**Hand-over after the visit: NEMA 23 stepper motor**

The customer is a small-motor maker that supplies builders of CNC routers, laser cutters and linear slides. It wants a stepper motor for open-loop axes, 100,000 a year.

What the machine builders need:

- 1.8 degrees a step and 1.9 N m holding torque with both phases on. Their two-phase drivers run on 24 to 48 V and give 4.2 A a phase, at 2.52 V across a phase at standstill.
- An axis may stand under full current all shift, in air of 40 °C. The motor is then bolted to a plate that takes away 0.3 W/K. Insulation class B, 130 °C.
- A NEMA 23 face: pilot 38.1 mm across and 1.6 mm high, four M5 screws on a 47.14 mm square. The screws go in from the motor's side with a straight key; their heads are 8.5 mm across.
- A plain round 8 mm shaft, 21 mm out from the mounting face, for clamped couplings and pulleys. It takes 75 N across at 20 mm from the face and 15 N along.
- Up to 1,000 rpm, and 20,000 running hours.
- The motor often rides on the gantry, so 1.25 kg at most. Behind the face there is room for 85 mm of length and a 62 mm square centred on the shaft, loose leads apart.
- Four loose leads, 300 mm long, leaving at the side near the rear. The back may stand against a guard.
- Dry indoor air with light dust, no spray.

Limits at the customer's works: its lathes hold a fine diameter to about 0.007 mm either way, and two diameters cut in one clamping to a common axis within a 0.02 mm zone. There are no hands for winding or splicing coils, or for matching parts to each other.

# The design

**Fifty teeth and two magnets**

The step angle comes first. A smooth magnet rotor would need 100 poles for 1.8 degrees. On a rotor of about 35 mm each pole would be 1.1 mm wide, and most of its flux would close into its neighbour. So I take a hybrid: toothed iron cores, made north and south by ring magnets between them. With 50 teeth and two phases a step is 360 / (4 × 50) = 1.8 degrees. Eight stator poles stand 45 degrees apart, which is 6.25 rotor teeth, so each pole is a quarter tooth off the last.

Torque sets the length. At a rotor radius of 17.42 mm, 1.9 N m is 109 N round the rim. Four cores of 10.5 mm offer 2π × 17.42 × 42 = 4,600 mm², so the gap must carry 0.024 N/mm². I could put one magnet between two cores of 21 mm. But its 683 mm² face would then feed 965 mm² of tooth tips in each core, against 482 mm² with short cores. I use two units, each of two cores and a 3 mm neodymium ring, 24 mm long. I estimate 2.1 N m with both phases on, still to be tested. One such unit would give about half; a third would bring the body to 100 mm.

The two magnets oppose each other, so the middle cores share polarity and tooth position, and the outer two must sit half a tooth off. Every rotor sheet has a tongue for a keyway in the shaft, and its teeth stand a quarter pitch off that tongue. Turn a core over and it is half a tooth off, without a fixture.

Stator and rotor sheets are 0.5 mm electrical steel, M400-50A. Sheets of 0.35 mm would lose less at speed, but the 54 mm stator stack would take 154 of them instead of 108. One die stamps both from the same strip, the rotor sheet from the stator's middle. Half-sheared pegs lock each stack. The die turns the stator stack 90 degrees at each stroke, so the strip's wedge cancels and the ends stay square.

**Eight hundredths of air**

The gap decides most of the structure. A sleeve round the stack would be a familiar housing, but the M5 heads clear the stack's relieved corners by only 0.28 mm. So the stack is the housing, clamped between two end bells. Each bell has a spigot that enters the 35 mm stator bore, turned in the same clamping as its bearing seat.

At worst the rotor's offset adds up so: spigot play 0.012, bearing play in the seat 0.013, spigot to seat 0.010, run-out 0.010, tilt 0.001; 0.046 mm in all. Bore and rotor sizes take 0.005. Side load and magnetic pull bend shaft and bearings by an estimated 0.019. That is 0.070, so a 0.05 mm gap would rub. I choose 0.08 and keep 0.010. The bore is honed after stacking and the rotor ground on its own journals.

Plain bushes would need running play that this margin can't spare. I take two 608 ball bearings, centred 65 mm apart. The side load puts 75 × 89 / 65 = 103 N on the front one. Magnetic pull on an off-centre rotor may add about 155 N, an estimate. With a catalogue rating of some 3.3 kN, 258 N gives (3,300 / 258)³ = 2,090 million turns, or about 35,000 hours at 1,000 rpm.

The shaft is weakest at the 7.6 mm neck under the rear edge of the front bearing. Side load and magnetic pull bend it with up to 2,240 N mm, over a section modulus of 43 mm³: 52 N/mm². Full torque adds 22 N/mm² of shear. Stainless 303, which yields at about 200 N/mm², carries that as a steady load, and being non-magnetic it doesn't short the magnets. But the bending reverses at every turn, and the neck's corners are drawn sharp. They need a radius, and fatigue has to be worked out with its notch factor before release.

Both inner rings stop on shoulders of the shaft. If they stopped on the cores, the 0.25 mm by which core length varies would shift the preload by 9 N. A wave washer behind the rear outer ring pushes the rotor forward: (2.06 − 1.2) × 35 N/mm = 30 N at its usual height.

**Copper through a narrow mouth**

The pole shoes are over 11 mm wide and the stems 5 mm, so no finished coil slips over a pole. A needle winds them in place. The slot mouth is 2.3 mm for a 2 mm needle, and 4.8 mm stays free between finished coils.

Each pole gets 23 turns of 0.7 mm copper, 97 ampere-turns. A turn is about 133 mm, so four coils in series have 12.2 m × 0.0172 / 0.385 = 0.55 ohm. The driver figures allow 2.52 / 4.2 = 0.60, which leaves something for board and leads. Wire of 0.6 mm would have 0.74 ohm.

Polyester liners insulate the slots, and a moulded glass-filled nylon insulator covers each end of the stack. The winder ties every start and finish to one of sixteen pins in the rear insulator. A ring-shaped junction board drops over those pins and puts the four coils of each phase in series, so nobody splices wires. Five unevenly spaced posts carry it and, with its terminals facing the rear, let it on at one angle only.

The leads lie on the board's back, away from the coils, and end in crimped terminals soldered into it. They leave sideways through a rubber grommet in a notch of the rear bell. Adhesive in the grommet's cup anchors them, so a pull goes into the bell.

**Closing it**

The bells are die-cast aluminium A380, since machining 200,000 a year from solid makes little sense. I estimate 90 g for the pair; in cast iron they would add about 150 g and use up the whole mass limit. Outer walls and hollows have 1 to 3 degrees of draft, and only the holes, fits and faces that matter are cut.

Four M3 × 70 screws enter from the front, their 2.4 mm heads sunk in 2.7 mm pockets so the flange sits flat. They reach 8.2 mm into the rear bell. To hold 1.9 N m by friction the joint needs 1.9 / (0.15 × 0.027) = 470 N, under 120 N a screw.

The stator is lined, wound, varnished and given its board. Cores and magnets go onto the shaft, the rotor is ground, and the bearings are pressed on. Shim and washer go into the rear bell, then stator, rotor and front bell follow from one side. The magnets are fitted unmagnetised and charged in the closed motor; otherwise the rotor would snap against the bore on its way in. For the same reason the motor isn't opened for service but exchanged.

**Against the brief**

- Step, 1.8 degrees: met by the tooth count.
- Holding torque, 1.9 N m: to be tested; estimate 2.1.
- 4.2 A at 2.52 V: to be tested; copper alone 0.55 of 0.60 ohm.
- Full current for good at 40 °C on the plate: to be tested. The phases turn 2 × 2.52 × 4.2 = 21 W into heat when cold, and I estimate a winding at 95 °C, against 130 °C for class B. Without a plate it would reach about 130 °C even in 25 °C air, so the plate or reduced standstill current is a condition of use.
- NEMA 23 face and M5 access: met, 0.28 mm beside the heads.
- Shaft, 8 mm and 21 mm out: met, at 7.99 mm.
- 75 N across: met as a steady load, 64 N/mm² against 200; fatigue at the shaft's neck isn't shown yet. I estimate that the gap keeps 0.010 mm with every size at its limit, which is thin and to be tested.
- 15 N along: met on strength, 45 N with the preload where a 608 takes some 340. I estimate that the preload normally stays at 20 N or more, but with every size at its limit it falls to 13 N. An inward push then shifts the rotor slightly against the washer. This stays open: 0.1 mm more shim would give 16 N, if the washer keeps room at the opposite limits. The washer goes solid before the 1.8 mm behind the rotor is used up.
- 1,000 rpm: bearings suit it; torque left at that speed, on 24 V as on 48 V, is to be tested.
- 20,000 hours: the bearings' fatigue life is about 35,000 by calculation; the life of their grease in a hot motor is to be tested.
- 1.25 kg: estimate 1.1 kg, to be weighed.
- Room: met, 76 mm long and 56.4 mm square, with the grommet reaching 29.7 mm from the axis against 31.
- Leads: met, four of 300 mm, leaving 5 to 7 mm before the rear face. Nothing else stands out behind, so a guard may touch the back if the leads are led away from it, not rearward as drawn.
- Dry air and light dust: shielded bearings and the grommet are there for it; to be tested. The shaft has no seal, so spray stays excluded.
- Works' limits: met on the bells. Fits are 0.007 to 0.008 mm either way there, and nothing is matched or wound by hand. Bore and rotor need 0.005 and the shaft's k5 and g6 diameters 0.003 to 0.005, finer than the lathes hold; the customer must be asked whether the works can hone and grind to that.

design.py (build123d, millimetres) builds the pieces and their assembly, and ends with product, the parts list, where each made piece names the folder of its shop programs. Its other words: bodies: what moves as one, the first standing still; joins: how the copies of a body hold; joints: a tree, each at 0 in the pose drawn; flexible: thin and springy; cables: drawn only; order: each copy with the way it comes from, and how far; show: about six seconds of the product at work; stands: false if it is held, hung or bolted down; mounted: what a wall, door or bench holds; set: formed after fitting; in_place: wound, tied or threaded where it sits; carries: the load of its use; yearly: how many are made in a year; spec: the ratings, loads, sizes and flows of such a product; drives: what moves each axis; tools: tool points with their payload; tolerances: datums, sizes and fits that matter, by piece.

FILE: design.py
"""NEMA 23 two-phase hybrid stepper motor: 1.8 degrees a step, 4.2 A, 1.9 N m.

Stations run along the shaft from the flange's face to the rear; the leads leave toward +y of each piece.
"""

from math import cos, radians, sin, tan

from build123d import *


# Ratings
PHASE_VOLTS, PHASE_AMPS, HOLDING_TORQUE = 2.52, 4.2, 1.9  # both phases on
# Insulation class B, 130 C. Bolted to a plate that takes 0.3 W/K, the winding holds full current for good and rises 55 K.
SIDE_LOAD, SIDE_LOAD_AT, END_LOAD = 75, 20, 15  # on the shaft: newtons, so far from the flange, newtons

# Frame
FRAME = 56.4
RELIEF, RELIEF_R, SHOULDER_R = 9.3, 5, 2  # corner reliefs behind the mounting holes
FRONT_L, REAR_L = 10.5, 11.5
TIE_X, TIE_Y, TIE_HOLE = 25, 15.7, 3.4
SCREW_D, SCREW_PITCH, SCREW_L, SCREW_HEAD_D, SCREW_HEAD_H = 3, 0.5, 70, 5.6, 2.4  # head as ISO 7045

# Mounting face, NEMA 23
FLANGE_T, FLANGE_R = 5, 3.5
MOUNT_PITCH, MOUNT_HOLE = 47.14, 5.1
PILOT_D, PILOT_H = 38.1, 1.6
UNDERCUT_W, UNDERCUT_DEPTH = 1.5, 0.2  # relief round the pilot's foot
FRONT_HOLE = 12
POCKET_W, POCKET_DEPTH = 6.8, 2.7
LEAD_IN, EDGE_BREAK = 0.3, 0.3

# Sheets
SHEET_T = 0.5
PEG_D, PEG_H, PEG_GRIP = 2, 0.25, 0.02  # half-sheared interlocks
STATOR_SHEETS, POLES = 108, 8
# The die gauges the strip and adds or drops a sheet: the stack holds 0.25 either way, and so do the four cores together.
STACKING_TURN = 90  # the die turns the stack at each stroke, so that the strip's wedge cancels
BORE, AIR_GAP = 35, 0.08
FINE_FIT, SEAT_FIT, SPIGOT_FIT = 0.005, 0.007, 0.008  # either way: on bore and rotor, on the bearing seats, on the spigots
COAXIAL = 0.02  # the zone that holds the axes of a bell's spigot and seat
STEM_W, SLOT_BACK, SHOE_BACK, SLOT_R, SLOT_MOUTH = 5, 24.9, 19.2, 0.6, 2.3
POLE_TEETH, POLE_PITCH, POLE_GAP_W, POLE_GAP_DEPTH = 6, 6.9, 1.22, 0.9
STATOR_PEG_R = 25.5
ROTOR_TEETH, ROTOR_GAP_W, ROTOR_GAP_DEPTH = 50, 1.27, 1
CORE_SHEETS, ROTOR_PEGS, ROTOR_PEG_R = 21, 5, 11
KEY_W, KEY_H, KEY_GRIP, KEY_R = 3, 1, 0.02, 0.25  # a tongue in the hole of each rotor sheet, tight in the shaft's keyway
ROTOR_FREE = 0.6  # behind the front spigot; 1.8 is left before the rear one, and the wave washer is solid after 0.7
MAGNET_D, MAGNET_T = 32, 3

# Bearings 608-ZZ and their preload
BEARING_BORE, BEARING_D, BEARING_W = 8, 22, 7
INNER_RING_D, SHIELD_HOLE, SHIELD_D, RACE_D = 12.5, 13, 19.2, 17.6
BALL_D, BALL_CIRCLE = 3.97, 15
WAVE_D, WAVE_HOLE, WAVE_T, WAVE_H = 21.6, 17.8, 0.3, 1  # 2.06 high when free; bearings and shim come under size, so it works at its rated 1.2
SHIM_D, SHIM_HOLE, SHIM_T = 21, 15, 0.5  # DIN 988, the same in every motor

# Inside of the bells, as depths from the rim
FRONT_DRAFT, REAR_DRAFT, ROOM_DRAFT, CORE_DRAFT = 1, 1.5, 2, 3
ROOM, ROOM_R, CAST_R = 26.2, 2, 0.8  # octagonal room for the coil ends
FRONT_ROOM_DEPTH, REAR_ROOM_DEPTH = 7, 9.8  # 1.5 clear of the leads' terminals
SPIGOT_D, SPIGOT_H, SPIGOT_FREE = BORE - 0.01, 1.8, 0.3
HUB_D, GROOVE_D, BOSS_D, GROOVE_DEPTH = 35.8, 31.8, 26.2, 7.5
SEAT_D = BEARING_D + 0.01  # within H7: the outer rings slide
FRONT_SEAT_MOUTH, FRONT_SEAT_DEPTH = 2.5, 10
REAR_SEAT_MOUTH, REAR_SEAT_DEPTH = 0.3, 9.5
RING_CLEAR_D, RING_CLEAR_H = 18, 0.5  # frees the front bearing's inner ring
REAR_HOLE, TAP_MOUTH = 10, 3.3

# Shaft
SHAFT_D, SHAFT_OUT, SHAFT_CHAMFER = 7.99, 21, 0.5  # 8 g6: the front bearing slides over it to its journal
JOURNAL_D = 8.005  # k5
COLLAR_D, COLLAR_CHAMFER = 13.5, 1
CORE_SEAT_D, CORE_GRIP = 12, 0.03  # the seat is knurled
GUIDE_D = 11.9  # behind the seat: a core slides on here and finds the keyway before it is pressed
KEYWAY_DEPTH, KEYWAY_FLARE = 1.2, 2
OVER_KNURL = 12.4  # hole of the magnets, clear of the knurl's crests
RUN_OUT_D, RUN_OUT_W, CENTRE_DEPTH = 7.6, 0.9, 2.2  # for grinding and turning

# Slot liners and insulators, as heights over the stack's face
LINER_T, LINER_PLAY, LINER_OUT = 0.2, 0.02, 0.55  # polyester film; its ends stand out of the stack, into the insulators
PLATE_T, RECESS_H, COIL_SEAT_R, FORMER_DRAFT = 1.3, 0.7, 0.55, 0.5
RING_OUT, RING_R, FRONT_RING_H, REAR_RING_H = 25.7, 1, 4.4, 2.7
LIP_IN, LIP_OUT, LIP_H = 18.4, 19.4, 4.4
BLOCK_X, BLOCK_Y, TONGUE_L = 6.1, 22.9, 3  # blocks in the slots' back corners; their tongues locate an insulator in the stack
TAIL_WAY_W, TAIL_WAY_DEPTH = 12.5, 0.8  # in the rear ring, where the tails turn toward their pins
POST_D, POST_R, POST_H, POST_ANGLES = 2.4, 26.1, 5.2, (22.5, 67.5, 112.5, 202.5, 292.5)  # unevenly spaced: the board fits one way only
STUD_D, STUD_OUT, STUD_POINT = 1.4, 2.4, 0.4  # on the posts, as moulded: they enter the board 1.4 before the pins do
STAKE_D, STAKE_TOP, STAKE_H = 2.7, 2.3, 0.7

# Coils
WIRE_D, WIRE_PITCH, LAYERS, ROWS = 0.7, 0.75, 4, 7  # 23 turns, laid enamel to enamel; 4.8 stays free between two coils, for a needle of 2
FIRST_LAYER_X, FIRST_ROW_Y, FIRST_BEND_R = 3.1, 24.32, 0.95
PIN_X, PIN_Y, PIN_D, PIN_L, PIN_GRIP, PIN_DEPTH = 7.3, 24.1, 0.8, 7, 0.08, 2.5  # a pin each for a coil's start and finish
WRAPS, WRAP_R, WRAP_PITCH = 2, 0.77, 0.8

# Junction board
BOARD_OUT, BOARD_HOLE, BOARD_T, BOARD_NOTCH = 25.5, 37.4, 1, 1.6
LEAD_WAY_W, LEAD_WAY_Y = 11.2, 21.7
PIN_HOLE = 1.2
INNER_LANE, OUTER_LANE = 20, 22.4  # of the leads on the board, and of its tracks
CRIMP_L, CRIMP_W, CRIMP_H, SLEEVE_D, SLEEVE_L, LEG_D, LEG_L = 2.5, 1.6, 1.4, 2.1, 2.5, 0.9, 2  # a lead's terminal
LEAD_ENDS = [(1, OUTER_LANE, 29), (1, INNER_LANE, -15), (-1, INNER_LANE, -15), (-1, OUTER_LANE, 29)]  # side, lane and angle; each leg lies over a slot

# Grommet and leads
GROMMET_W, GROMMET_L, GROMMET_T, GROMMET_R, GROMMET_LAP = 11.6, 11, 1.5, 4.5, 1.2
GROMMET_AT = 5  # the leads leave so far behind the stack
MOUTH_D, MOUTH_DEPTH = 5.2, 0.4
NOTCH_W, NOTCH_WALL, NECK_W, EAR_W, EAR_T = 8.4, 1.4, 9.3, 11.5, 1  # the notch squeezes the neck's wall by 11 to 24%
NECK_L, CUP_MOUTH, CUP_FLOOR = 1.5, 6.4, 5.2
LEAD_D, GRIP_W = 1.6, 1.3  # 20 AWG, cross-linked insulation for 125 C; the grommet's slot is narrower than the leads
LEAD_PLACES = [(1.75, -0.25), (0.82, 1.1), (-0.82, 1.1), (-1.75, -0.25)]  # in that slot: across, and toward the rear

# Stations
STACK_L = STATOR_SHEETS * SHEET_T
STACK_END = FRONT_L + STACK_L
BODY_L = STACK_END + REAR_L
CORE_L = CORE_SHEETS * SHEET_T
ROTOR_D = BORE - 2 * AIR_GAP
ROTOR_L = 4 * CORE_L + 2 * MAGNET_T
ROTOR_START = FRONT_L + SPIGOT_H + ROTOR_FREE
ROTOR_END = ROTOR_START + ROTOR_L
FRONT_BEARING = FRONT_L - FRONT_SEAT_DEPTH
SHIM_AT = STACK_END + REAR_SEAT_DEPTH - SHIM_T
REAR_BEARING = SHIM_AT - WAVE_H - BEARING_W
JOURNAL_START = FRONT_BEARING - 0.5
COLLAR_AT = FRONT_BEARING + BEARING_W
CORE_SEAT_END = ROTOR_END + 0.5
SHAFT_END = REAR_BEARING + BEARING_W + SHAFT_CHAMFER
BOARD_AT = STACK_END + POST_H
POLE_ANGLE = 360 / POLES
QUARTER_TOOTH = 90 / ROTOR_TEETH
# North, south, south, north: the magnets oppose. The teeth stand a quarter of their pitch off the key, so the outer cores, turned over, are half a tooth off.
CORES = [(ROTOR_START + k * CORE_L + magnets * MAGNET_T, over) for k, (magnets, over) in enumerate([(0, True), (1, False), (1, False), (2, True)])]
MAGNETS = [CORES[0][0] + CORE_L, CORES[2][0] + CORE_L]
TIES = [(TIE_X, TIE_Y), (-TIE_Y, TIE_X), (-TIE_X, -TIE_Y), (TIE_Y, -TIE_X)]
SPARE_HOLES = [(-x, y) for x, y in TIES]
TAILS = [(FIRST_LAYER_X, FIRST_ROW_Y), (-FIRST_LAYER_X - (LAYERS - 1) * WIRE_PITCH, FIRST_ROW_Y)]  # start, finish
PINS = [(PIN_X, PIN_Y), (-PIN_X, PIN_Y)]
WRAP_FOOT = REAR_RING_H + WIRE_PITCH / 2
TIE_OFFS = [Vector(x, y + WRAP_R, WRAP_FOOT) for x, y in PINS]  # where the wire meets its pins
LINED = LINER_PLAY + LINER_T
ON_FLOOR = (Align.CENTER, Align.CENTER, Align.MIN)
HANGING = (Align.CENTER, Align.CENTER, Align.MAX)


def polar(radius, angle):
    return radius * cos(radians(angle)), radius * sin(radians(angle))


def slope(depth, angle):
    return depth * tan(radians(angle))


def sunk(outline, depth, angle, top=0):
    """An outline drawn down from the height top, narrowing by its draft angle."""
    start = Plane.XY.offset(top)
    with BuildPart() as prisms:
        for face in outline.faces():
            with BuildPart() as prism:
                extrude(start * face, depth, dir=(0, 0, -1))
                draft(prism.faces().filter_by(Plane.XY, reverse=True), start, -angle)
    return prisms.part


def frame_outline():
    """The square with relieved corners that stack and bells share."""
    with BuildSketch() as outline:
        Rectangle(FRAME, FRAME)
        with GridLocations(FRAME, FRAME, 2, 2):
            RectangleRounded(2 * RELIEF, 2 * RELIEF, RELIEF_R, mode=Mode.SUBTRACT)
        fillet([v for v in outline.vertices() if max(abs(v.X), abs(v.Y)) > FRAME / 2 - 0.01], SHOULDER_R)
    return outline.sketch


def octagon(half_width, corner):
    with BuildSketch() as outline:
        RegularPolygon(half_width, POLES, major_radius=False, rotation=POLE_ANGLE / 2)
        fillet(outline.vertices(), corner)
    return outline.sketch


def stems(width):
    with BuildSketch() as bars:
        with PolarLocations(0, POLES // 2, angular_range=180):
            Rectangle(FRAME, width)
    return bars.sketch


def winding_slots(inset):
    """The eight slots between yoke, stems and shoes, drawn in by inset."""
    with BuildSketch() as slots:
        RegularPolygon(SLOT_BACK - inset, POLES, major_radius=False, rotation=POLE_ANGLE / 2)
        RegularPolygon(SHOE_BACK + inset, POLES, major_radius=False, mode=Mode.SUBTRACT)
        add(stems(STEM_W + 2 * inset), mode=Mode.SUBTRACT)
        fillet(slots.vertices(), SLOT_R - inset)
    return slots.sketch


def slot_mouths(width):
    with BuildSketch() as mouths:
        with PolarLocations(SHOE_BACK, POLES, POLE_ANGLE / 2):
            Rectangle(5, width)
    return mouths.sketch


def stator_outline():
    with BuildSketch() as outline:
        add(frame_outline())
        Circle(BORE / 2, mode=Mode.SUBTRACT)
        add(winding_slots(0), mode=Mode.SUBTRACT)
        add(slot_mouths(SLOT_MOUTH), mode=Mode.SUBTRACT)
        for gap in range(1, POLE_TEETH):
            with PolarLocations(BORE / 2, POLES, (gap - POLE_TEETH / 2) * POLE_PITCH):
                SlotOverall(2 * POLE_GAP_DEPTH, POLE_GAP_W, mode=Mode.SUBTRACT)
        with Locations(*TIES, *SPARE_HOLES):
            Circle(TIE_HOLE / 2, mode=Mode.SUBTRACT)
    return outline.sketch


def keyed_hole():
    with BuildSketch() as hole:
        Circle((CORE_SEAT_D - CORE_GRIP) / 2)
        with Locations((0, CORE_SEAT_D / 2)):
            RectangleRounded(KEY_W + KEY_GRIP, 2 * KEY_H, KEY_R, mode=Mode.SUBTRACT)
    return hole.sketch


def rotor_outline():
    with BuildSketch() as outline:
        Circle(ROTOR_D / 2)
        with PolarLocations(ROTOR_D / 2, ROTOR_TEETH, QUARTER_TOOTH):
            SlotOverall(2 * ROTOR_GAP_DEPTH, ROTOR_GAP_W, mode=Mode.SUBTRACT)
        add(keyed_hole(), mode=Mode.SUBTRACT)
    return outline.sketch


def lamination(outline, peg_radius, pegs, last):
    """A sheet whose pegs press into the pits of the next; the last of a stack has holes for them."""
    with BuildPart() as sheet:
        extrude(outline, SHEET_T)
        with PolarLocations(peg_radius, pegs):
            Cylinder(PEG_D / 2, SHEET_T if last else PEG_H, align=ON_FLOOR, mode=Mode.SUBTRACT)
            if not last:
                with Locations((0, 0, SHEET_T)):
                    Cylinder((PEG_D + PEG_GRIP) / 2, PEG_H, align=ON_FLOOR)
    return sheet.part


def make_stator_sheet():
    return lamination(stator_outline(), STATOR_PEG_R, POLES, last=False)


def make_stator_end_sheet():
    return lamination(stator_outline(), STATOR_PEG_R, POLES, last=True)


def make_rotor_sheet():
    return lamination(rotor_outline(), ROTOR_PEG_R, ROTOR_PEGS, last=False)


def make_rotor_end_sheet():
    return lamination(rotor_outline(), ROTOR_PEG_R, ROTOR_PEGS, last=True)


def coil_room(depth):
    """The cast hollow of a bell, between its wall and its hub."""
    with BuildPart() as room:
        add(sunk(octagon(ROOM, ROOM_R), depth, ROOM_DRAFT))
        Cone(HUB_D / 2 + slope(depth, ROOM_DRAFT), HUB_D / 2, depth, align=HANGING, mode=Mode.SUBTRACT)
        fillet(room.edges().group_by(Axis.Z)[0], CAST_R)
    return room.part


def hub_hollow(seat_mouth):
    """The cored groove between spigot ring and bearing boss, and the room over the boss."""
    with BuildPart() as hollow:
        with BuildSketch(Plane.XZ) as section:
            Polygon((0, SPIGOT_H), (0, -seat_mouth), (BOSS_D / 2, -seat_mouth),
                    (BOSS_D / 2 + slope(GROOVE_DEPTH - seat_mouth, CORE_DRAFT), -GROOVE_DEPTH),
                    (GROOVE_D / 2 - slope(GROOVE_DEPTH + SPIGOT_H, CORE_DRAFT), -GROOVE_DEPTH), (GROOVE_D / 2, SPIGOT_H), align=None)
            fillet(section.vertices().group_by(Axis.Y)[0], CAST_R)
        revolve(axis=Axis.Z)
    return hollow.part


def spigot():
    """Centres a bell in the stator's bore."""
    with BuildPart() as ring:
        Cylinder(SPIGOT_D / 2, SPIGOT_H, align=ON_FLOOR)
        chamfer(ring.edges().sort_by(Axis.Z)[-1], LEAD_IN)
    return ring.part


def spigot_relief():
    """Keeps the hub's shoulder off the teeth, so that only the rim bears on the stack."""
    with BuildPart() as relief:
        Cylinder(HUB_D / 2 + 1, SPIGOT_FREE, align=HANGING)
        Hole(SPIGOT_D / 2)
    return relief.part


def bearing_seat(mouth, depth):
    with BuildPart() as seat:
        with BuildSketch(Plane.XZ):
            Polygon((0, -mouth), (0, -depth), (SEAT_D / 2, -depth), (SEAT_D / 2, -mouth - LEAD_IN), (SEAT_D / 2 + LEAD_IN, -mouth), align=None)
        revolve(axis=Axis.Z)
    return seat.part


def screw_pockets():
    """Seats for the tie screws' heads, open to the flange's edge."""
    with BuildPart() as pockets:
        with BuildSketch(Plane.XY.offset(-FRONT_L)):
            with PolarLocations(0, 4):
                with Locations((TIE_X + POCKET_W / 2, TIE_Y)):
                    SlotCenterToCenter(POCKET_W, POCKET_W)
        extrude(amount=POCKET_DEPTH, taper=CORE_DRAFT)
        fillet(pockets.edges().group_by(Axis.Z)[-1], 0.45)
    return pockets.part


def front_bell_body():
    face = Plane.XY.offset(-FRONT_L)
    with BuildPart() as body:
        with BuildSketch(face):
            RectangleRounded(FRAME, FRAME, FLANGE_R)
        extrude(amount=FLANGE_T, taper=FRONT_DRAFT)
        extrude(face * frame_outline(), FRONT_L, taper=FRONT_DRAFT)
    return body.part


def make_front_bell():
    face = Plane.XY.offset(-FRONT_L)
    with BuildPart() as bell:
        add(front_bell_body())
        chamfer(bell.edges().group_by(Axis.Z)[0], EDGE_BREAK)
        with BuildSketch(face):
            Circle(PILOT_D / 2)
        extrude(amount=-PILOT_H)
        chamfer(bell.edges().sort_by(Axis.Z)[0], LEAD_IN)
        with BuildSketch(face):
            Circle(PILOT_D / 2 + UNDERCUT_W)
            Circle(PILOT_D / 2, mode=Mode.SUBTRACT)
        extrude(amount=UNDERCUT_DEPTH, mode=Mode.SUBTRACT)
        add(spigot())
        add([screw_pockets(), coil_room(FRONT_ROOM_DEPTH), hub_hollow(FRONT_SEAT_MOUTH)], mode=Mode.SUBTRACT)
        add([spigot_relief(), bearing_seat(FRONT_SEAT_MOUTH, FRONT_SEAT_DEPTH)], mode=Mode.SUBTRACT)
        Hole(RING_CLEAR_D / 2, FRONT_SEAT_DEPTH + RING_CLEAR_H)
        Hole(FRONT_HOLE / 2)
        with Locations(-face), GridLocations(MOUNT_PITCH, MOUNT_PITCH, 2, 2):
            CounterSinkHole(MOUNT_HOLE / 2, MOUNT_HOLE / 2 + EDGE_BREAK, counter_sink_angle=90)
        with Locations(*TIES):
            Hole(TIE_HOLE / 2)
    return bell.part


def lead_notch():
    """The notch for the grommet's neck, and the recess behind it for the grommet's ears."""
    with BuildPart() as notch:
        with BuildSketch(Plane.XZ.offset(-ROOM + 1)) as section:
            with Locations((0, -(GROMMET_AT + NOTCH_W / 2) / 2)):
                Trapezoid(NOTCH_W + 2 * slope(GROMMET_AT + NOTCH_W / 2, REAR_DRAFT), GROMMET_AT + NOTCH_W / 2, 90 - REAR_DRAFT, rotation=180)
            fillet(section.vertices().group_by(Axis.Y)[0], NOTCH_W / 2 - 0.2)
        extrude(amount=-4)
        with BuildSketch():
            with Locations((0, FRAME / 2 - NOTCH_WALL)):
                RectangleRounded(EAR_W + 2, 3, CAST_R, align=(Align.CENTER, Align.MAX))
        extrude(amount=-GROMMET_AT - 1, taper=ROOM_DRAFT)
    return notch.part


def rear_bell_body():
    with BuildPart() as body:
        add(sunk(frame_outline(), REAR_L, REAR_DRAFT))
        fillet(body.edges().group_by(Axis.Z)[0], 0.5)
    return body.part


def make_rear_bell():
    with BuildPart() as bell:
        add(rear_bell_body())
        add(spigot())
        add([lead_notch(), coil_room(REAR_ROOM_DEPTH), hub_hollow(REAR_SEAT_MOUTH)], mode=Mode.SUBTRACT)
        add([spigot_relief(), bearing_seat(REAR_SEAT_MOUTH, REAR_SEAT_DEPTH)], mode=Mode.SUBTRACT)
        Hole(REAR_HOLE / 2)
        with Locations(*SPARE_HOLES):  # the tie screws' places as seen from the front; tapped M3
            CounterSinkHole(SCREW_D / 2, TAP_MOUTH / 2, counter_sink_angle=90)
    return bell.part


def keyway():
    """Clocks the four cores. Its mouth flares at the rear shoulder, and its round end lies in the collar."""
    floor = Plane((0, CORE_SEAT_D / 2 - KEYWAY_DEPTH, 0), x_dir=(-1, 0, 0), z_dir=(0, 1, 0))
    half, flare = KEY_W / 2, REAR_BEARING - KEYWAY_FLARE
    with BuildPart() as groove:
        with BuildSketch(floor):
            Polygon((-half, ROTOR_START), (half, ROTOR_START), (half, flare), (half + LEAD_IN, REAR_BEARING),
                    (-half - LEAD_IN, REAR_BEARING), (-half, flare), align=None)
            with Locations((0, ROTOR_START)):
                Circle(half)
        extrude(amount=COLLAR_D / 2)
    return groove.part


def make_shaft():
    """Both bearings stop on its shoulders, so the cores' length has no part in the preload."""
    steps = [(SHAFT_D, -SHAFT_OUT, JOURNAL_START), (JOURNAL_D, JOURNAL_START, COLLAR_AT - RUN_OUT_W), (RUN_OUT_D, COLLAR_AT - RUN_OUT_W, COLLAR_AT),
             (COLLAR_D, COLLAR_AT, ROTOR_START), (CORE_SEAT_D, ROTOR_START, CORE_SEAT_END), (GUIDE_D, CORE_SEAT_END, REAR_BEARING),
             (RUN_OUT_D, REAR_BEARING, REAR_BEARING + RUN_OUT_W), (JOURNAL_D, REAR_BEARING + RUN_OUT_W, SHAFT_END)]
    with BuildPart() as shaft:
        with BuildSketch(Plane.XZ) as section:
            Polygon((0, -SHAFT_OUT), *[(d / 2, z) for d, *ends in steps for z in ends],
                    (slope(CENTRE_DEPTH, 30), SHAFT_END), (0, SHAFT_END - CENTRE_DEPTH), align=None)
            corners = [(SHAFT_D / 2, -SHAFT_OUT), (GUIDE_D / 2, REAR_BEARING), (JOURNAL_D / 2, SHAFT_END)]
            chamfer([section.vertices().sort_by_distance(corner)[0] for corner in corners], SHAFT_CHAMFER)
            chamfer(section.vertices().sort_by_distance((COLLAR_D / 2, COLLAR_AT))[0], COLLAR_CHAMFER)
        revolve(axis=Axis.Z)
        add(keyway(), mode=Mode.SUBTRACT)
    return shaft.part


def corner_blocks(back, grow=0):
    """In the back corner of each slot, beside the coils and beyond the needle's tip."""
    with BuildSketch() as blocks:
        add(octagon(back, SLOT_R))
        RegularPolygon(BLOCK_Y - grow, POLES, major_radius=False, rotation=POLE_ANGLE / 2, mode=Mode.SUBTRACT)
        add(stems(2 * (BLOCK_X - grow)), mode=Mode.SUBTRACT)
    return blocks.sketch


def make_slot_liner():
    """Film, folded to the slot and notched for the insulators' tongues."""
    with BuildPart() as liner:
        with BuildSketch(Plane.XY.offset(-LINER_OUT)):
            add(winding_slots(LINER_PLAY).faces().sort_by_distance(polar(SLOT_BACK, 90 + POLE_ANGLE / 2))[0])
            add([winding_slots(LINED), slot_mouths(SLOT_MOUTH + 2 * LINER_T)], mode=Mode.SUBTRACT)
        extrude(amount=STACK_L + 2 * LINER_OUT)
        with BuildSketch(Plane.XY, Plane.XY.offset(STACK_L)):
            add(corner_blocks(RING_OUT, LINER_T))
        extrude(amount=TONGUE_L + LEAD_IN, both=True, mode=Mode.SUBTRACT)
    return liner.part


def liner_recesses():
    """Take the liners' ends, under a ledge that keeps the wire off them."""
    with BuildPart() as recesses:
        with BuildSketch():
            add(winding_slots(0))
            add(corner_blocks(RING_OUT), mode=Mode.SUBTRACT)
        extrude(amount=RECESS_H)
    return recesses.part


def coil_seats():
    """Rounds the end plate's edges where the wire bends over them."""
    width = STEM_W + 2 * LINED
    with BuildPart() as corners:
        for pole in range(POLES):
            with BuildSketch(Plane.XZ.rotated((0, 0, pole * POLE_ANGLE)).offset(LIP_OUT)):
                with Locations((0, PLATE_T)):
                    Rectangle(width, COIL_SEAT_R, align=(Align.CENTER, Align.MAX))
                    RectangleRounded(width, 3 * COIL_SEAT_R, COIL_SEAT_R, align=(Align.CENTER, Align.MAX), mode=Mode.SUBTRACT)
            extrude(amount=SLOT_BACK - LINED - LIP_OUT)
    return corners.part


def insulator(ring_height):
    """An end plate over the stems, with a ring outside the coil ends, lips inside them, and eight tongues."""
    with BuildSketch() as room:
        RegularPolygon(SLOT_BACK - LINED, POLES, major_radius=False, rotation=POLE_ANGLE / 2)
        add(corner_blocks(RING_OUT), mode=Mode.SUBTRACT)
    with BuildSketch() as lips:
        RegularPolygon(LIP_OUT, POLES, major_radius=False, rotation=POLE_ANGLE / 2)
        Circle(LIP_IN, mode=Mode.SUBTRACT)
        add(slot_mouths(SLOT_MOUTH), mode=Mode.SUBTRACT)
    with BuildSketch() as plate:
        add(room.sketch)
        add(stems(STEM_W + 2 * LINED), mode=Mode.INTERSECT)
        RegularPolygon(LIP_OUT, POLES, major_radius=False, rotation=POLE_ANGLE / 2, mode=Mode.SUBTRACT)
    top = Plane.XY.offset(PLATE_T)
    with BuildPart() as former:
        extrude(octagon(RING_OUT, RING_R), ring_height, taper=ROOM_DRAFT)
        extrude(room.sketch, PLATE_T, mode=Mode.SUBTRACT)
        with BuildPart(mode=Mode.SUBTRACT) as flare:
            extrude(top * room.sketch, ring_height - PLATE_T)
            draft(flare.faces().filter_by(Plane.XY, reverse=True), top, -FORMER_DRAFT)
        extrude([*plate.faces(), *lips.faces()], PLATE_T, dir=(0, 0, 1))
        extrude(top * lips.sketch, LIP_H - PLATE_T, taper=FORMER_DRAFT)
        add(sunk(corner_blocks(SLOT_BACK - LINER_PLAY), TONGUE_L, CORE_DRAFT))
        add([liner_recesses(), coil_seats()], mode=Mode.SUBTRACT)
    return former.part


def make_front_insulator():
    return insulator(FRONT_RING_H)


def rear_insulator(staked):
    """With holes for the coils' pins and posts for the board, whose studs are staked over it."""
    with BuildSketch() as ways:
        with PolarLocations(SLOT_BACK, POLES):
            Rectangle(2 * (SLOT_BACK - BLOCK_Y + 1), TAIL_WAY_W)
    with BuildPart() as former:
        add(insulator(REAR_RING_H))
        add(sunk(ways.sketch, TAIL_WAY_DEPTH, CORE_DRAFT, top=REAR_RING_H), mode=Mode.SUBTRACT)
        with Locations((0, 0, REAR_RING_H)), PolarLocations(0, POLES), Locations(*PINS):
            Cylinder((PIN_D - PIN_GRIP) / 2, PIN_DEPTH, align=HANGING, mode=Mode.SUBTRACT)
        with Locations(*[polar(POST_R, angle) for angle in POST_ANGLES]):
            with Locations((0, 0, POST_H)):
                Cylinder(POST_D / 2, POST_H - REAR_RING_H, align=HANGING)
                Cylinder(STUD_D / 2, BOARD_T, align=ON_FLOOR)
            with Locations((0, 0, POST_H + BOARD_T)):
                if staked:
                    Cone(STAKE_D / 2, STAKE_TOP / 2, STAKE_H, align=ON_FLOOR)
                else:
                    Cylinder(STUD_D / 2, STUD_OUT, align=ON_FLOOR)
        if not staked:
            chamfer(former.edges().group_by(Axis.Z)[-1], STUD_POINT)
    return former.part


def make_rear_insulator():
    return rear_insulator(staked=True)


def make_coil_pin():
    with BuildPart() as pin:
        Cylinder(PIN_D / 2, PIN_L, align=ON_FLOOR)
        chamfer(pin.edges().filter_by(GeomType.CIRCLE), LEAD_IN)
    return pin.part


def coil_course():
    """The wire's way round the top pole, as (corner, bend radius) from the start pin to the finish pin; z = 0 is the stack's rear face.

    Even layers go a row inward on the way to the rear, odd layers a row outward on the way to the front, and a layer rises in its last end turn.
    So no rear end turn lies in the first row, and both tails come out there.
    """
    def end_turn(rear, row, layer, next_layer):
        height = PLATE_T + (layer + 0.5) * WIRE_PITCH
        side, z = (-1, height) if rear else (1, -STACK_L - height)
        return [(Vector(way * (FIRST_LAYER_X + k * WIRE_PITCH), FIRST_ROW_Y - row * WIRE_PITCH, z), FIRST_BEND_R + layer * WIRE_PITCH)
                for way, k in ((side, layer), (-side, next_layer))]

    course = [(TIE_OFFS[0], 0), (Vector(*TAILS[0], WRAP_FOOT), FIRST_BEND_R), *end_turn(False, 0, 0, 0)]
    for layer in range(LAYERS):
        inward = layer % 2 == 0
        for row in range(1, ROWS - 1) if inward else range(ROWS - 2, 0, -1):
            course += end_turn(inward, row, layer, layer) + end_turn(not inward, row, layer, layer)
        course += end_turn(inward, ROWS - 1 if inward else 0, layer, min(layer + 1, LAYERS - 1))
    return course + [(Vector(*TAILS[1], WRAP_FOOT), FIRST_BEND_R), (TIE_OFFS[1], 0)]


def coil_straights():
    """The straight runs between the bends, as (start, end).

    A side that changes its row lies halfway between the two on the way to the rear; on the way to the front it keeps its row to the bend, and so stays clear of the start tail.
    """
    course, runs = coil_course(), []
    for (first, first_r), (last, last_r) in zip(course, course[1:]):
        change = Vector(0, last.Y - first.Y, 0)
        way = (last - first - change).normalized()
        early = change * (1 if last_r == 0 else 0.5 if way.Z > 0 else 0)
        runs.append((first + early + way * first_r, last - change + early - way * last_r))
    return runs


def wire_section(at, heading):
    return Face(Wire.make_circle(WIRE_D / 2, Plane(at, x_dir=(0, 1, 0), z_dir=heading)))


def wire_bend(before, after):
    """The quarter turn between two straight runs: flat, or helical where the wire goes over to another row."""
    start, step = before[1], after[0] - before[1]
    coming, going = ((last - first).normalized() for first, last in (before, after))
    radius = step.dot(coming)
    if abs(step.Y) < 0.01:
        return Solid.revolve(wire_section(start, coming), 90, Axis(start + going * radius, coming.cross(going)))
    sections = []
    for share in (0, 0.25, 0.5, 0.75, 1):
        along, round_ = polar(radius, 90 * share)
        at = start + coming * round_ + going * (radius - along) + Vector(0, share * step.Y, 0)
        sections.append(wire_section(at, coming * along + going * round_).outer_wire())
    return Solid.make_loft(sections)


def wire_wrap(end):
    """The turns that tie the start (0) or the finish (1) to its pin."""
    foot = Plane((*PINS[end], WRAP_FOOT), x_dir=(0, 1, 0), z_dir=(0, 0, 1))
    turns = foot * Edge.make_helix(WRAP_PITCH, WRAPS * WRAP_PITCH, WRAP_R, lefthand=end == 0)
    return Solid.sweep(wire_section(TIE_OFFS[end], (1, 0, 0)), turns, is_frenet=True)


def make_coil():
    """Solderable enamelled copper of class 155, needle-wound in place from pin to pin, then varnished."""
    runs = coil_straights()
    straights = [Solid.extrude(wire_section(start, end - start), end - start) for start, end in runs]
    with BuildPart() as coil:
        add(straights + [wire_bend(before, after) for before, after in zip(runs, runs[1:])] + [wire_wrap(0), wire_wrap(1)])
    return coil.part


def terminal_place(number):
    """A lead's terminal on the board: its origin lies on the lane, and its x axis points back along the lead."""
    side, lane, angle = LEAD_ENDS[number]
    x, y = polar(lane, angle)
    return Location((side * x, y, 0), 90 + side * angle)


LEGS = [tuple((terminal_place(k) * Pos(-CRIMP_L)).position)[:2] for k in range(len(LEAD_ENDS))]


def make_lead_terminal():
    """Crimped to strands and insulation."""
    with BuildPart() as terminal:
        Box(CRIMP_L + LEG_D, CRIMP_W, CRIMP_H, align=(Align.MAX, Align.CENTER, Align.MIN))
        with BuildSketch(Plane.YZ), Locations((0, SLEEVE_D / 2)):
            Circle(SLEEVE_D / 2)
            Circle(LEAD_D / 2 + 0.02, mode=Mode.SUBTRACT)
        extrude(amount=SLEEVE_L)
        with Locations((-CRIMP_L, 0)):
            Cylinder(LEG_D / 2, LEG_L, align=HANGING)
        chamfer(terminal.edges().sort_by(Axis.Z)[0], LEAD_IN)
    return terminal.part


def make_junction_board():
    """Puts the four coils of each phase in series. The leads rise through a cut-out and lie on its back, away from the coils."""
    with BuildPart() as board:
        with BuildSketch():
            add(octagon(BOARD_OUT, RING_R))
            Circle(BOARD_HOLE / 2, mode=Mode.SUBTRACT)
            with Locations((0, BOARD_OUT)):
                RectangleRounded(LEAD_WAY_W, 2 * (BOARD_OUT - LEAD_WAY_Y), RING_R, mode=Mode.SUBTRACT)
            for angle in POST_ANGLES:
                with PolarLocations(POST_R + 1, 1, angle):
                    SlotCenterToCenter(2, BOARD_NOTCH, mode=Mode.SUBTRACT)
            with PolarLocations(0, POLES), Locations(*PINS):
                Circle(PIN_HOLE / 2, mode=Mode.SUBTRACT)
            with Locations(*LEGS):
                Circle(PIN_HOLE / 2, mode=Mode.SUBTRACT)
        extrude(amount=BOARD_T)
    return board.part


def lead_passage():
    """A curved slot that grips the four leads, over a cup for the adhesive that anchors them."""
    with BuildPart() as passage:
        with BuildSketch():
            with BuildLine() as row:
                ThreePointArc(LEAD_PLACES[0], LEAD_PLACES[1], LEAD_PLACES[-1])
            SlotArc(row.wire(), GRIP_W)
        extrude(amount=GROMMET_T - MOUTH_DEPTH)
        Cone(CUP_MOUTH / 2, CUP_FLOOR / 2, NECK_L + EAR_T, align=HANGING)
    return Pos(Y=GROMMET_AT) * passage.part


def lead_mouth():
    """The round hollow that the leads come out of."""
    with BuildPart() as mouth:
        with Locations((0, GROMMET_AT, GROMMET_T)):
            Cone(MOUTH_D / 2 - LEAD_IN, MOUTH_D / 2, MOUTH_DEPTH, align=HANGING)
    return mouth.part


def make_grommet():
    """z = 0 is the flat of the frame, y runs to the rear from the stack's face."""
    with BuildPart() as grommet:
        with BuildSketch() as plate:
            with Locations((0, -GROMMET_LAP)):
                Rectangle(GROMMET_W, GROMMET_L, align=(Align.CENTER, Align.MIN))
            fillet(plate.vertices().group_by(Axis.Y)[-1], GROMMET_R)
            fillet(plate.vertices().group_by(Axis.Y)[0], 0.6)
        extrude(amount=GROMMET_T)
        fillet(grommet.edges().group_by(Axis.Z)[-1], 0.4)
        with BuildSketch():  # neck
            Rectangle(NECK_W, GROMMET_AT, align=(Align.CENTER, Align.MIN))
            with Locations((0, GROMMET_AT)):
                Circle(NECK_W / 2)
        extrude(amount=-NECK_L - EAR_T)
        with Locations((0, 0, -NECK_L)):  # ears behind the bell's wall
            Box(EAR_W, GROMMET_AT, EAR_T, align=(Align.CENTER, Align.MIN, Align.MAX))
        add([lead_passage(), lead_mouth()], mode=Mode.SUBTRACT)
    return grommet.part


def make_magnet():
    with BuildPart() as magnet:
        Cylinder(MAGNET_D / 2, MAGNET_T, align=ON_FLOOR)
        Hole(OVER_KNURL / 2)
        chamfer(magnet.edges().filter_by(GeomType.CIRCLE), LEAD_IN)
    return magnet.part


def raceway(play):
    with BuildPart() as race:
        with Locations((0, 0, BEARING_W / 2)):
            Torus(BALL_CIRCLE / 2, BALL_D / 2 + play)
    return race.part


def make_bearing_inner_ring():
    with BuildPart() as ring:
        Cylinder(INNER_RING_D / 2, BEARING_W, align=ON_FLOOR)
        Hole(BEARING_BORE / 2)
        chamfer(ring.edges().filter_by(GeomType.CIRCLE).group_by(SortBy.RADIUS)[0], LEAD_IN)
        add(raceway(0.02), mode=Mode.SUBTRACT)
    return ring.part


def make_bearing_outer_ring():
    with BuildPart() as ring:
        Cylinder(BEARING_D / 2, BEARING_W, align=ON_FLOOR)
        chamfer(ring.edges().filter_by(GeomType.CIRCLE), LEAD_IN)
        Hole(SHIELD_HOLE / 2)
        with Locations((0, 0, 0), (0, 0, BEARING_W)):
            Hole(SHIELD_D / 2, 0.2)
        with Locations((0, 0, BEARING_W / 2)):
            Cylinder(RACE_D / 2, BEARING_W - 1.4, mode=Mode.SUBTRACT)
        add(raceway(0))
    return ring.part


def make_wave_washer():
    """Three waves, pressed to the height of its room as drawn."""
    wave = (WAVE_H - WAVE_T) / 2
    rims = [Edge.make_spline([(*polar(d / 2, a), wave + wave * cos(radians(3 * a))) for a in range(0, 360, 10)], periodic=True) for d in (WAVE_HOLE, WAVE_D)]
    with BuildPart() as washer:
        extrude(Face.make_surface_from_curves(*rims), WAVE_T, dir=(0, 0, 1))
    return washer.part


def make_shim():
    """Keeps the wave washer off the aluminium."""
    with BuildPart() as shim:
        Cylinder(SHIM_D / 2, SHIM_T, align=ON_FLOOR)
        Hole(SHIM_HOLE / 2)
    return shim.part


def make_tie_screw():
    with BuildPart() as screw:
        with BuildSketch(Plane.XZ):
            with BuildLine():
                rim = Polyline((0, SCREW_HEAD_H), (0, -SCREW_L), (SCREW_D / 2 - 0.35, -SCREW_L), (SCREW_D / 2, 0.35 - SCREW_L), (SCREW_D / 2, 0), (SCREW_HEAD_D / 2, 0), (SCREW_HEAD_D / 2, 1))
                crown = TangentArc(rim @ 0, (1.8, SCREW_HEAD_H - 0.3), tangent=(1, 0))
                TangentArc(crown @ 1, rim @ 1, tangent=crown % 1)
            make_face()
        revolve(axis=Axis.Z)
        for turn in (0, 90):  # cross recess H1
            with BuildSketch(Plane.XZ.rotated((0, 0, turn))):
                Polygon((-1.6, SCREW_HEAD_H), (-0.5, 0.7), (0.5, 0.7), (1.6, SCREW_HEAD_H), align=None)
            extrude(amount=0.35, both=True, mode=Mode.SUBTRACT)
    return screw.part


AXIS_Z = FRAME / 2


def station(along, turn=0, reverse=False):
    """A place on the motor's axis, turned about it; reversed pieces look toward the front."""
    return Location(Plane((along, 0, AXIS_Z), x_dir=(0, 1, 0), z_dir=(1, 0, 0))) * Rot(Z=turn) * Rot(Y=180 * reverse)


def core_sheet(start, over, number):
    """A sheet's place in its core, counted from the first one stamped."""
    return station(start + over * CORE_L, reverse=over) * Pos(Z=number * SHEET_T)

if __name__ == "__main__":
    stator_sheet, rotor_sheet, rotor_end_sheet = make_stator_sheet(), make_rotor_sheet(), make_rotor_end_sheet()
    liner, coil, pin, terminal = make_slot_liner(), make_coil(), make_coil_pin(), make_lead_terminal()
    magnet, screw = make_magnet(), make_tie_screw()
    inner_ring, outer_ring = make_bearing_inner_ring(), make_bearing_outer_ring()
    assembly = Compound(children=[
        station(FRONT_L) * make_front_bell(),  # Front bell-1
        station(STACK_END, reverse=True) * make_rear_bell(),  # Rear bell-1
        *[station(FRONT_L + k * SHEET_T, k * STACKING_TURN) * stator_sheet for k in range(STATOR_SHEETS - 1)],  # Stator sheet
        station(STACK_END - SHEET_T, -STACKING_TURN) * make_stator_end_sheet(),  # Stator end sheet-1
        *[station(FRONT_L, k * POLE_ANGLE) * liner for k in range(POLES)],  # Slot liner
        station(FRONT_L, reverse=True) * make_front_insulator(),  # Front insulator-1
        station(STACK_END) * make_rear_insulator(),  # Rear insulator-1
        *[station(STACK_END + REAR_RING_H - PIN_DEPTH, k * POLE_ANGLE) * Pos(*at) * pin for k in range(POLES) for at in PINS],  # Coil pin
        *[station(STACK_END, k * POLE_ANGLE) * coil for k in range(POLES)],  # Coil
        station(BOARD_AT) * make_junction_board(),  # Junction board-1
        *[station(BOARD_AT + BOARD_T) * terminal_place(k) * terminal for k in range(len(LEAD_ENDS))],  # Lead terminal
        Location((STACK_END, 0, FRAME), (0, 0, -90)) * make_grommet(),  # Grommet-1
        station(0) * make_shaft(),  # Shaft-1
        *[core_sheet(*core, k) * rotor_sheet for core in CORES for k in range(CORE_SHEETS - 1)],  # Rotor sheet
        *[core_sheet(*core, CORE_SHEETS - 1) * rotor_end_sheet for core in CORES],  # Rotor end sheet
        *[station(at) * magnet for at in MAGNETS],  # Magnet
        *[station(at) * inner_ring for at in (FRONT_BEARING, REAR_BEARING)],  # Bearing inner ring
        *[station(at) * outer_ring for at in (FRONT_BEARING, REAR_BEARING)],  # Bearing outer ring
        station(SHIM_AT - WAVE_H) * make_wave_washer(),  # Wave washer-1
        station(SHIM_AT) * make_shim(),  # Shim-1
        *[station(POCKET_DEPTH) * Pos(x, y) * Rot(Y=180) * screw for x, y in TIES],  # Tie screw
    ])


def copies(name, first, last):
    return [f"{name}-{k}" for k in range(first, last + 1)]


def lead_way(number):
    """From the grommet's slot a lead turns aside into its lane, rising over the top coil onto the board, and follows the lane to its terminal."""
    (side, lane, _), (across, behind) = LEAD_ENDS[number], LEAD_PLACES[number]
    slot = Vector(across, FRAME / 2)
    radius = (slot.length ** 2 - lane ** 2) / (2 * (lane - abs(across)))
    merge = (slot + (side * radius, 0)).normalized() * lane
    end, sleeve, approach = ((terminal_place(number) * Pos(x)).position for x in (0, SLEEVE_L, 3 * SLEEVE_L))
    turn = TangentArc(slot, merge, tangent=(0, -1))
    run = TangentArc(merge, approach.normalized() * lane, tangent=turn % 1)
    low, high = GROMMET_AT + behind, POST_H + BOARD_T + SLEEVE_D / 2
    rising = 1 if lane == OUTER_LANE else 0.5  # share of the turn that the rise takes: the inner leads keep ahead of the outer ones
    way = []
    for share in (0, 0.25, 0.5, 0.75, 1):
        done = min(share / rising, 1)
        lift = 2 * done ** 2 if done < 0.5 else 1 - 2 * (1 - done) ** 2
        pitch = 4 * min(done, 1 - done) * (high - low) / (rising * turn.length)
        way.append((turn @ share + (0, 0, low + lift * (high - low)), turn % share + (0, 0, pitch)))
    return way + [(run @ 1 + (0, 0, high), run % 1), *[(at + (0, 0, high), end - sleeve) for at in (sleeve, end)]]


def lead(number, finish, outside):
    """From its terminal, through the grommet and on through the points outside."""
    hole, (across, behind) = STACK_END + GROMMET_AT, LEAD_PLACES[number]
    return {"d": LEAD_D, "finish": finish, "through": [
        *[["frame", [STACK_END + at.Z, at.X, AXIS_Z + at.Y], [-way.Z, -way.X, -way.Y]] for at, way in reversed(lead_way(number))],
        ["frame", [hole + behind, across, FRAME + GROMMET_T], [0, 0, 1]],
        *[["frame", [hole + dx, dy, FRAME + dz], way] for dx, dy, dz, way in outside]]}


STACK = copies("Stator sheet", 1, STATOR_SHEETS - 1) + ["Stator end sheet-1"]
CORE_STACKS = [copies("Rotor sheet", k * (CORE_SHEETS - 1) + 1, (k + 1) * (CORE_SHEETS - 1)) + [f"Rotor end sheet-{k + 1}"] for k in range(len(CORES))]
MAGNET_FACES = [(CORE_STACKS[0][0], CORE_STACKS[1][0]), (CORE_STACKS[2][-1], CORE_STACKS[3][-1])]
COILS, LINERS = copies("Coil", 1, POLES), copies("Slot liner", 1, POLES)
COIL_PINS, TERMINALS = copies("Coil pin", 1, 2 * POLES), copies("Lead terminal", 1, len(LEAD_ENDS))
REAR, FRONT = [1, 0, 0], [-1, 0, 0]
LOAD_POINT = [-SIDE_LOAD_AT, 0, AXIS_Z]


def put(names, way, travel):
    return {"put": names, "from": way, "travel": travel}


def stacking(sheets, way):
    """The die does this, a sheet a stroke"""
    return [{"put": sheets[:1]}, *[put([sheet], way, 2) for sheet in sheets[1:]]]


def fit(diameter, height, either_way):
    """A round face on the piece's axis that the air gap depends on."""
    return {"at": [0, 0, height], "d": diameter, "size": [-either_way, either_way]}


def bell_fits(seat_depth):
    """Spigot and seat centre the rotor in the bore."""
    faces = fit(SPIGOT_D, SPIGOT_H / 2, SPIGOT_FIT), fit(SEAT_D, BEARING_W / 2 - seat_depth, SEAT_FIT)
    return {"features": [{**face, "position": COAXIAL} for face in faces]}


product = {
    "name": "NEMA 23 hybrid stepper motor, 1.8 degrees, 4.2 A, 1.9 N m",
    "yearly": 100000,
    "pieces": {
        "Front bell": {"folder": "front_bell", "material": "aluminium A380", "finish": "aluminium"},
        "Rear bell": {"folder": "rear_bell", "material": "aluminium A380", "finish": "aluminium"},
        # Only the stack's outside is painted; it is painted and honed whole, and the cores are ground on the shaft
        "Stator sheet": {"folder": "stator_sheet", "material": "electrical steel M400-50A", "finish": "black paint"},
        "Stator end sheet": {"folder": "stator_end_sheet", "material": "electrical steel M400-50A", "finish": "black paint"},
        "Slot liner": {"folder": "slot_liner", "material": "PET", "finish": "white plastic", "flexible": True},
        "Front insulator": {"folder": "front_insulator", "material": "PA6-GF30 V0", "finish": "white plastic"},
        "Rear insulator": {"folder": "rear_insulator", "material": "PA6-GF30 V0", "finish": "white plastic", "set": True},
        "Coil pin": {"bought": "bobbin terminal pin 0.8 x 7, knurled foot, tinned phosphor bronze, 7 A", "material": "phosphor bronze", "finish": "tin", "grams": 0.03},
        "Coil": {"folder": "coil", "material": "copper", "finish": "copper", "flexible": True},
        "Junction board": {"folder": "junction_board", "material": "FR4", "finish": "green plastic"},
        "Lead terminal": {"bought": "board-in crimp terminal, right angle, 20 AWG, tinned brass, 7 A", "material": "brass", "finish": "tin", "grams": 0.1},
        "Grommet": {"folder": "grommet", "material": "rubber EPDM", "finish": "black rubber"},
        "Shaft": {"folder": "shaft", "material": "stainless steel 303", "finish": "stainless steel"},
        "Rotor sheet": {"folder": "rotor_sheet", "material": "electrical steel M400-50A", "finish": "steel"},
        "Rotor end sheet": {"folder": "rotor_end_sheet", "material": "electrical steel M400-50A", "finish": "steel"},
        # Sintered to order, fitted unmagnetised and magnetised in the closed motor
        "Magnet": {"bought": "ring magnet 32 x 12.4 x 3, magnetised along, neodymium N38SH", "material": "neodymium magnet", "finish": "nickel", "grams": 15.4},
        "Bearing inner ring": {"bought": "BEARING 608"},
        "Bearing outer ring": {"bought": "BEARING 608"},
        "Wave washer": {"bought": "wave spring washer for bearing 608, 21.6 x 17.8 x 0.3, 30 N", "material": "spring steel", "finish": "bright steel", "grams": 0.28, "flexible": True},
        "Shim": {"bought": "shim ring 15 x 21 x 0.5, steel, DIN 988", "material": "steel", "finish": "bright steel", "grams": 0.67},
        "Tie screw": {"bought": "motor tie screw M3 x 70, pan head, cross recess, zinc plated, with locking patch", "material": "steel", "finish": "zinc steel", "grams": 4,
                      "threads": [{"male": True, "d": SCREW_D, "pitch": SCREW_PITCH, "from": [0, 0, 18 - SCREW_L], "to": [0, 0, -SCREW_L]}]},
    },
    "tolerances": {
        "Front bell": bell_fits(FRONT_SEAT_DEPTH),
        "Rear bell": bell_fits(REAR_SEAT_DEPTH),
        **{name: {"features": [fit(BORE, SHEET_T / 2, FINE_FIT)]} for name in ("Stator sheet", "Stator end sheet")},
        **{name: {"features": [fit(ROTOR_D, SHEET_T / 2, FINE_FIT)]} for name in ("Rotor sheet", "Rotor end sheet")},
    },
    "bodies": {
        "frame": ["Front bell-1"],
        "rotor": ["Shaft-1", *sum(CORE_STACKS, []), *copies("Magnet", 1, 2), *copies("Bearing inner ring", 1, 2)],
    },
    "joins": [
        *[[a, b, "press"] for sheets in (STACK, *CORE_STACKS) for a, b in zip(sheets, sheets[1:])],
        *[[sheet, "Shaft-1", "press"] for sheet in sum(CORE_STACKS, [])],
        *[[f"Magnet-{k + 1}", sheet, "glue"] for k in range(2) for sheet in MAGNET_FACES[k]],
        *[[ring, "Shaft-1", "press"] for ring in copies("Bearing inner ring", 1, 2)],
        *[[pin, "Rear insulator-1", "press"] for pin in COIL_PINS],
        *[[COILS[k // 2], pin, "solder"] for k, pin in enumerate(COIL_PINS)],
        *[[name, "Junction board-1", "solder"] for name in COIL_PINS + TERMINALS],
        ["Rear insulator-1", "Junction board-1", "stake"],
    ],
    "joints": [{"name": "shaft", "type": "hinge", "on": "frame", "moves": "rotor", "at": [0, 0, AXIS_Z], "axis": FRONT}],
    "drives": [{"joint": "shaft", "by": [STACK[STATOR_SHEETS // 2], CORE_STACKS[1][-1]], "rated": HOLDING_TORQUE, "peak": HOLDING_TORQUE, "speed": 6000, "brake": False}],
    # The motor has no payload of its own: this is the side load that its shaft is rated for
    "tools": [{"on": "Shaft-1", "at": LOAD_POINT, "payload_kg": SIDE_LOAD / 10}],
    "carries": [{"on": ["Shaft-1"], "newtons": SIDE_LOAD}],
    "stands": False,
    "mounted": ["Front bell-1"],
    # Supply: an outside chopper driver on 24 to 48 V, two H-bridges, each held to 4.2 A (2.52 V across a phase at standstill).
    # Phase A: black lead, terminal, board, coils 7, 1, 3, 5, green lead. Phase B: red lead, terminal, board, coils 2, 8, 6, 4, blue lead.
    # There is no brake, encoder, sensor or fan; the machine's stop button cuts the driver.
    # The grommet's slot grips the leads and its cup is filled with adhesive, so that a pull goes by its ears into the bell; the adhesive isn't drawn
    # The flying leads are 300 long and end tinned; they are drawn to the end of their first bend outside
    "cables": [
        lead(0, "black plastic", [(-0.2, 1.75, 5.2, [0.03, 0, 1]), (1.4, 1.6, 9.2, [0.85, -0.07, 1]), (5, 1.3, 11.4, [1, -0.05, 0.22]), (9.2, 1.2, 12.3, [1, 0, 0.2])]),
        lead(1, "blue plastic", [(1.8, 1.7, 5.6, [0.35, 0.4, 1]), (8, 3.6, 11.2, [1, 0.1, 0.25])]),
        lead(2, "#1a9c9c plastic", [(1.5, -1.2, 4.6, [0.25, -0.22, 1]), (6.8, -2.4, 9.6, [1, -0.05, 0.2]), (11, -2.5, 10.3, [1, 0, 0.15])]),
        lead(3, "red plastic", [(-0.25, -1.5, 5.2, [0.03, 0.12, 1]), (1.4, -1, 9.3, [0.9, 0.13, 1]), (5.2, -0.7, 11.4, [1, 0.03, 0.17]), (10.4, -0.7, 12, [1, 0, 0.1])]),
    ],
    "order": [
        {"group": "board", "steps": [{"put": ["Junction board-1"]}, put(TERMINALS, REAR, 5)]},  # with the leads crimped on
        {"group": "stator", "steps": [
            *stacking(STACK, REAR),
            put(LINERS, REAR, 60),
            put(["Front insulator-1"], FRONT, 10),
            put(["Rear insulator-1"], REAR, 10),
            put(COIL_PINS, REAR, 10),
            *[{"put": [name], "in_place": "wound"} for name in COILS],  # the wraps are dip-soldered, and the winding is trickled with varnish
            put(["@board"], REAR, 10),  # over the studs, then over the pins; staked, then soldered from behind
            put(["Grommet-1"], [0, 0, 1], 10)]},  # down the leads
        *[{"group": f"core {k + 1}", "steps": stacking(sheets, FRONT if CORES[k][1] else REAR)} for k, sheets in enumerate(CORE_STACKS)],
        {"group": "rotor", "steps": [
            {"put": ["Shaft-1"]},
            put(["@core 1"], REAR, 65), put(["Magnet-1"], REAR, 55), put(["@core 2"], REAR, 50),
            put(["@core 3"], REAR, 40), put(["Magnet-2"], REAR, 30), put(["@core 4"], REAR, 25),
            put(["Bearing inner ring-1", "Bearing outer ring-1"], FRONT, 32),
            put(["Bearing inner ring-2", "Bearing outer ring-2"], REAR, 12)]},
        {"put": ["Rear bell-1"]},
        put(["Shim-1"], FRONT, 15),
        put(["Wave washer-1"], FRONT, 15),
        put(["@stator"], FRONT, 15),
        put(["@rotor"], FRONT, 75),
        put(["Front bell-1"], FRONT, 36),
        put(copies("Tie screw", 1, 4), FRONT, 75),
    ],
    "show": [{"move": {"shaft": 90}, "seconds": 1}, {"move": {"shaft": -90}, "seconds": 1.5}, {"move": {"shaft": 990}, "seconds": 3.5, "steady": True}],
    "spec": {
        "size": [SHAFT_OUT + BODY_L, FRAME, None], "mates": [["Front bell-1", "NEMA 23"]],
        "grams": 1100,
        "volts": PHASE_VOLTS, "watts": round(2 * PHASE_VOLTS * PHASE_AMPS, 1),
        "loads": [{"on": "Shaft-1", "newtons": SIDE_LOAD, "way": [0, 0, -1], "at": LOAD_POINT},
                  {"on": "Shaft-1", "newtons": END_LOAD, "way": REAR, "at": [-SHAFT_OUT, 0, AXIS_Z]},
                  {"joint": "shaft", "newton_metres": HOLDING_TORQUE}],
    },
}
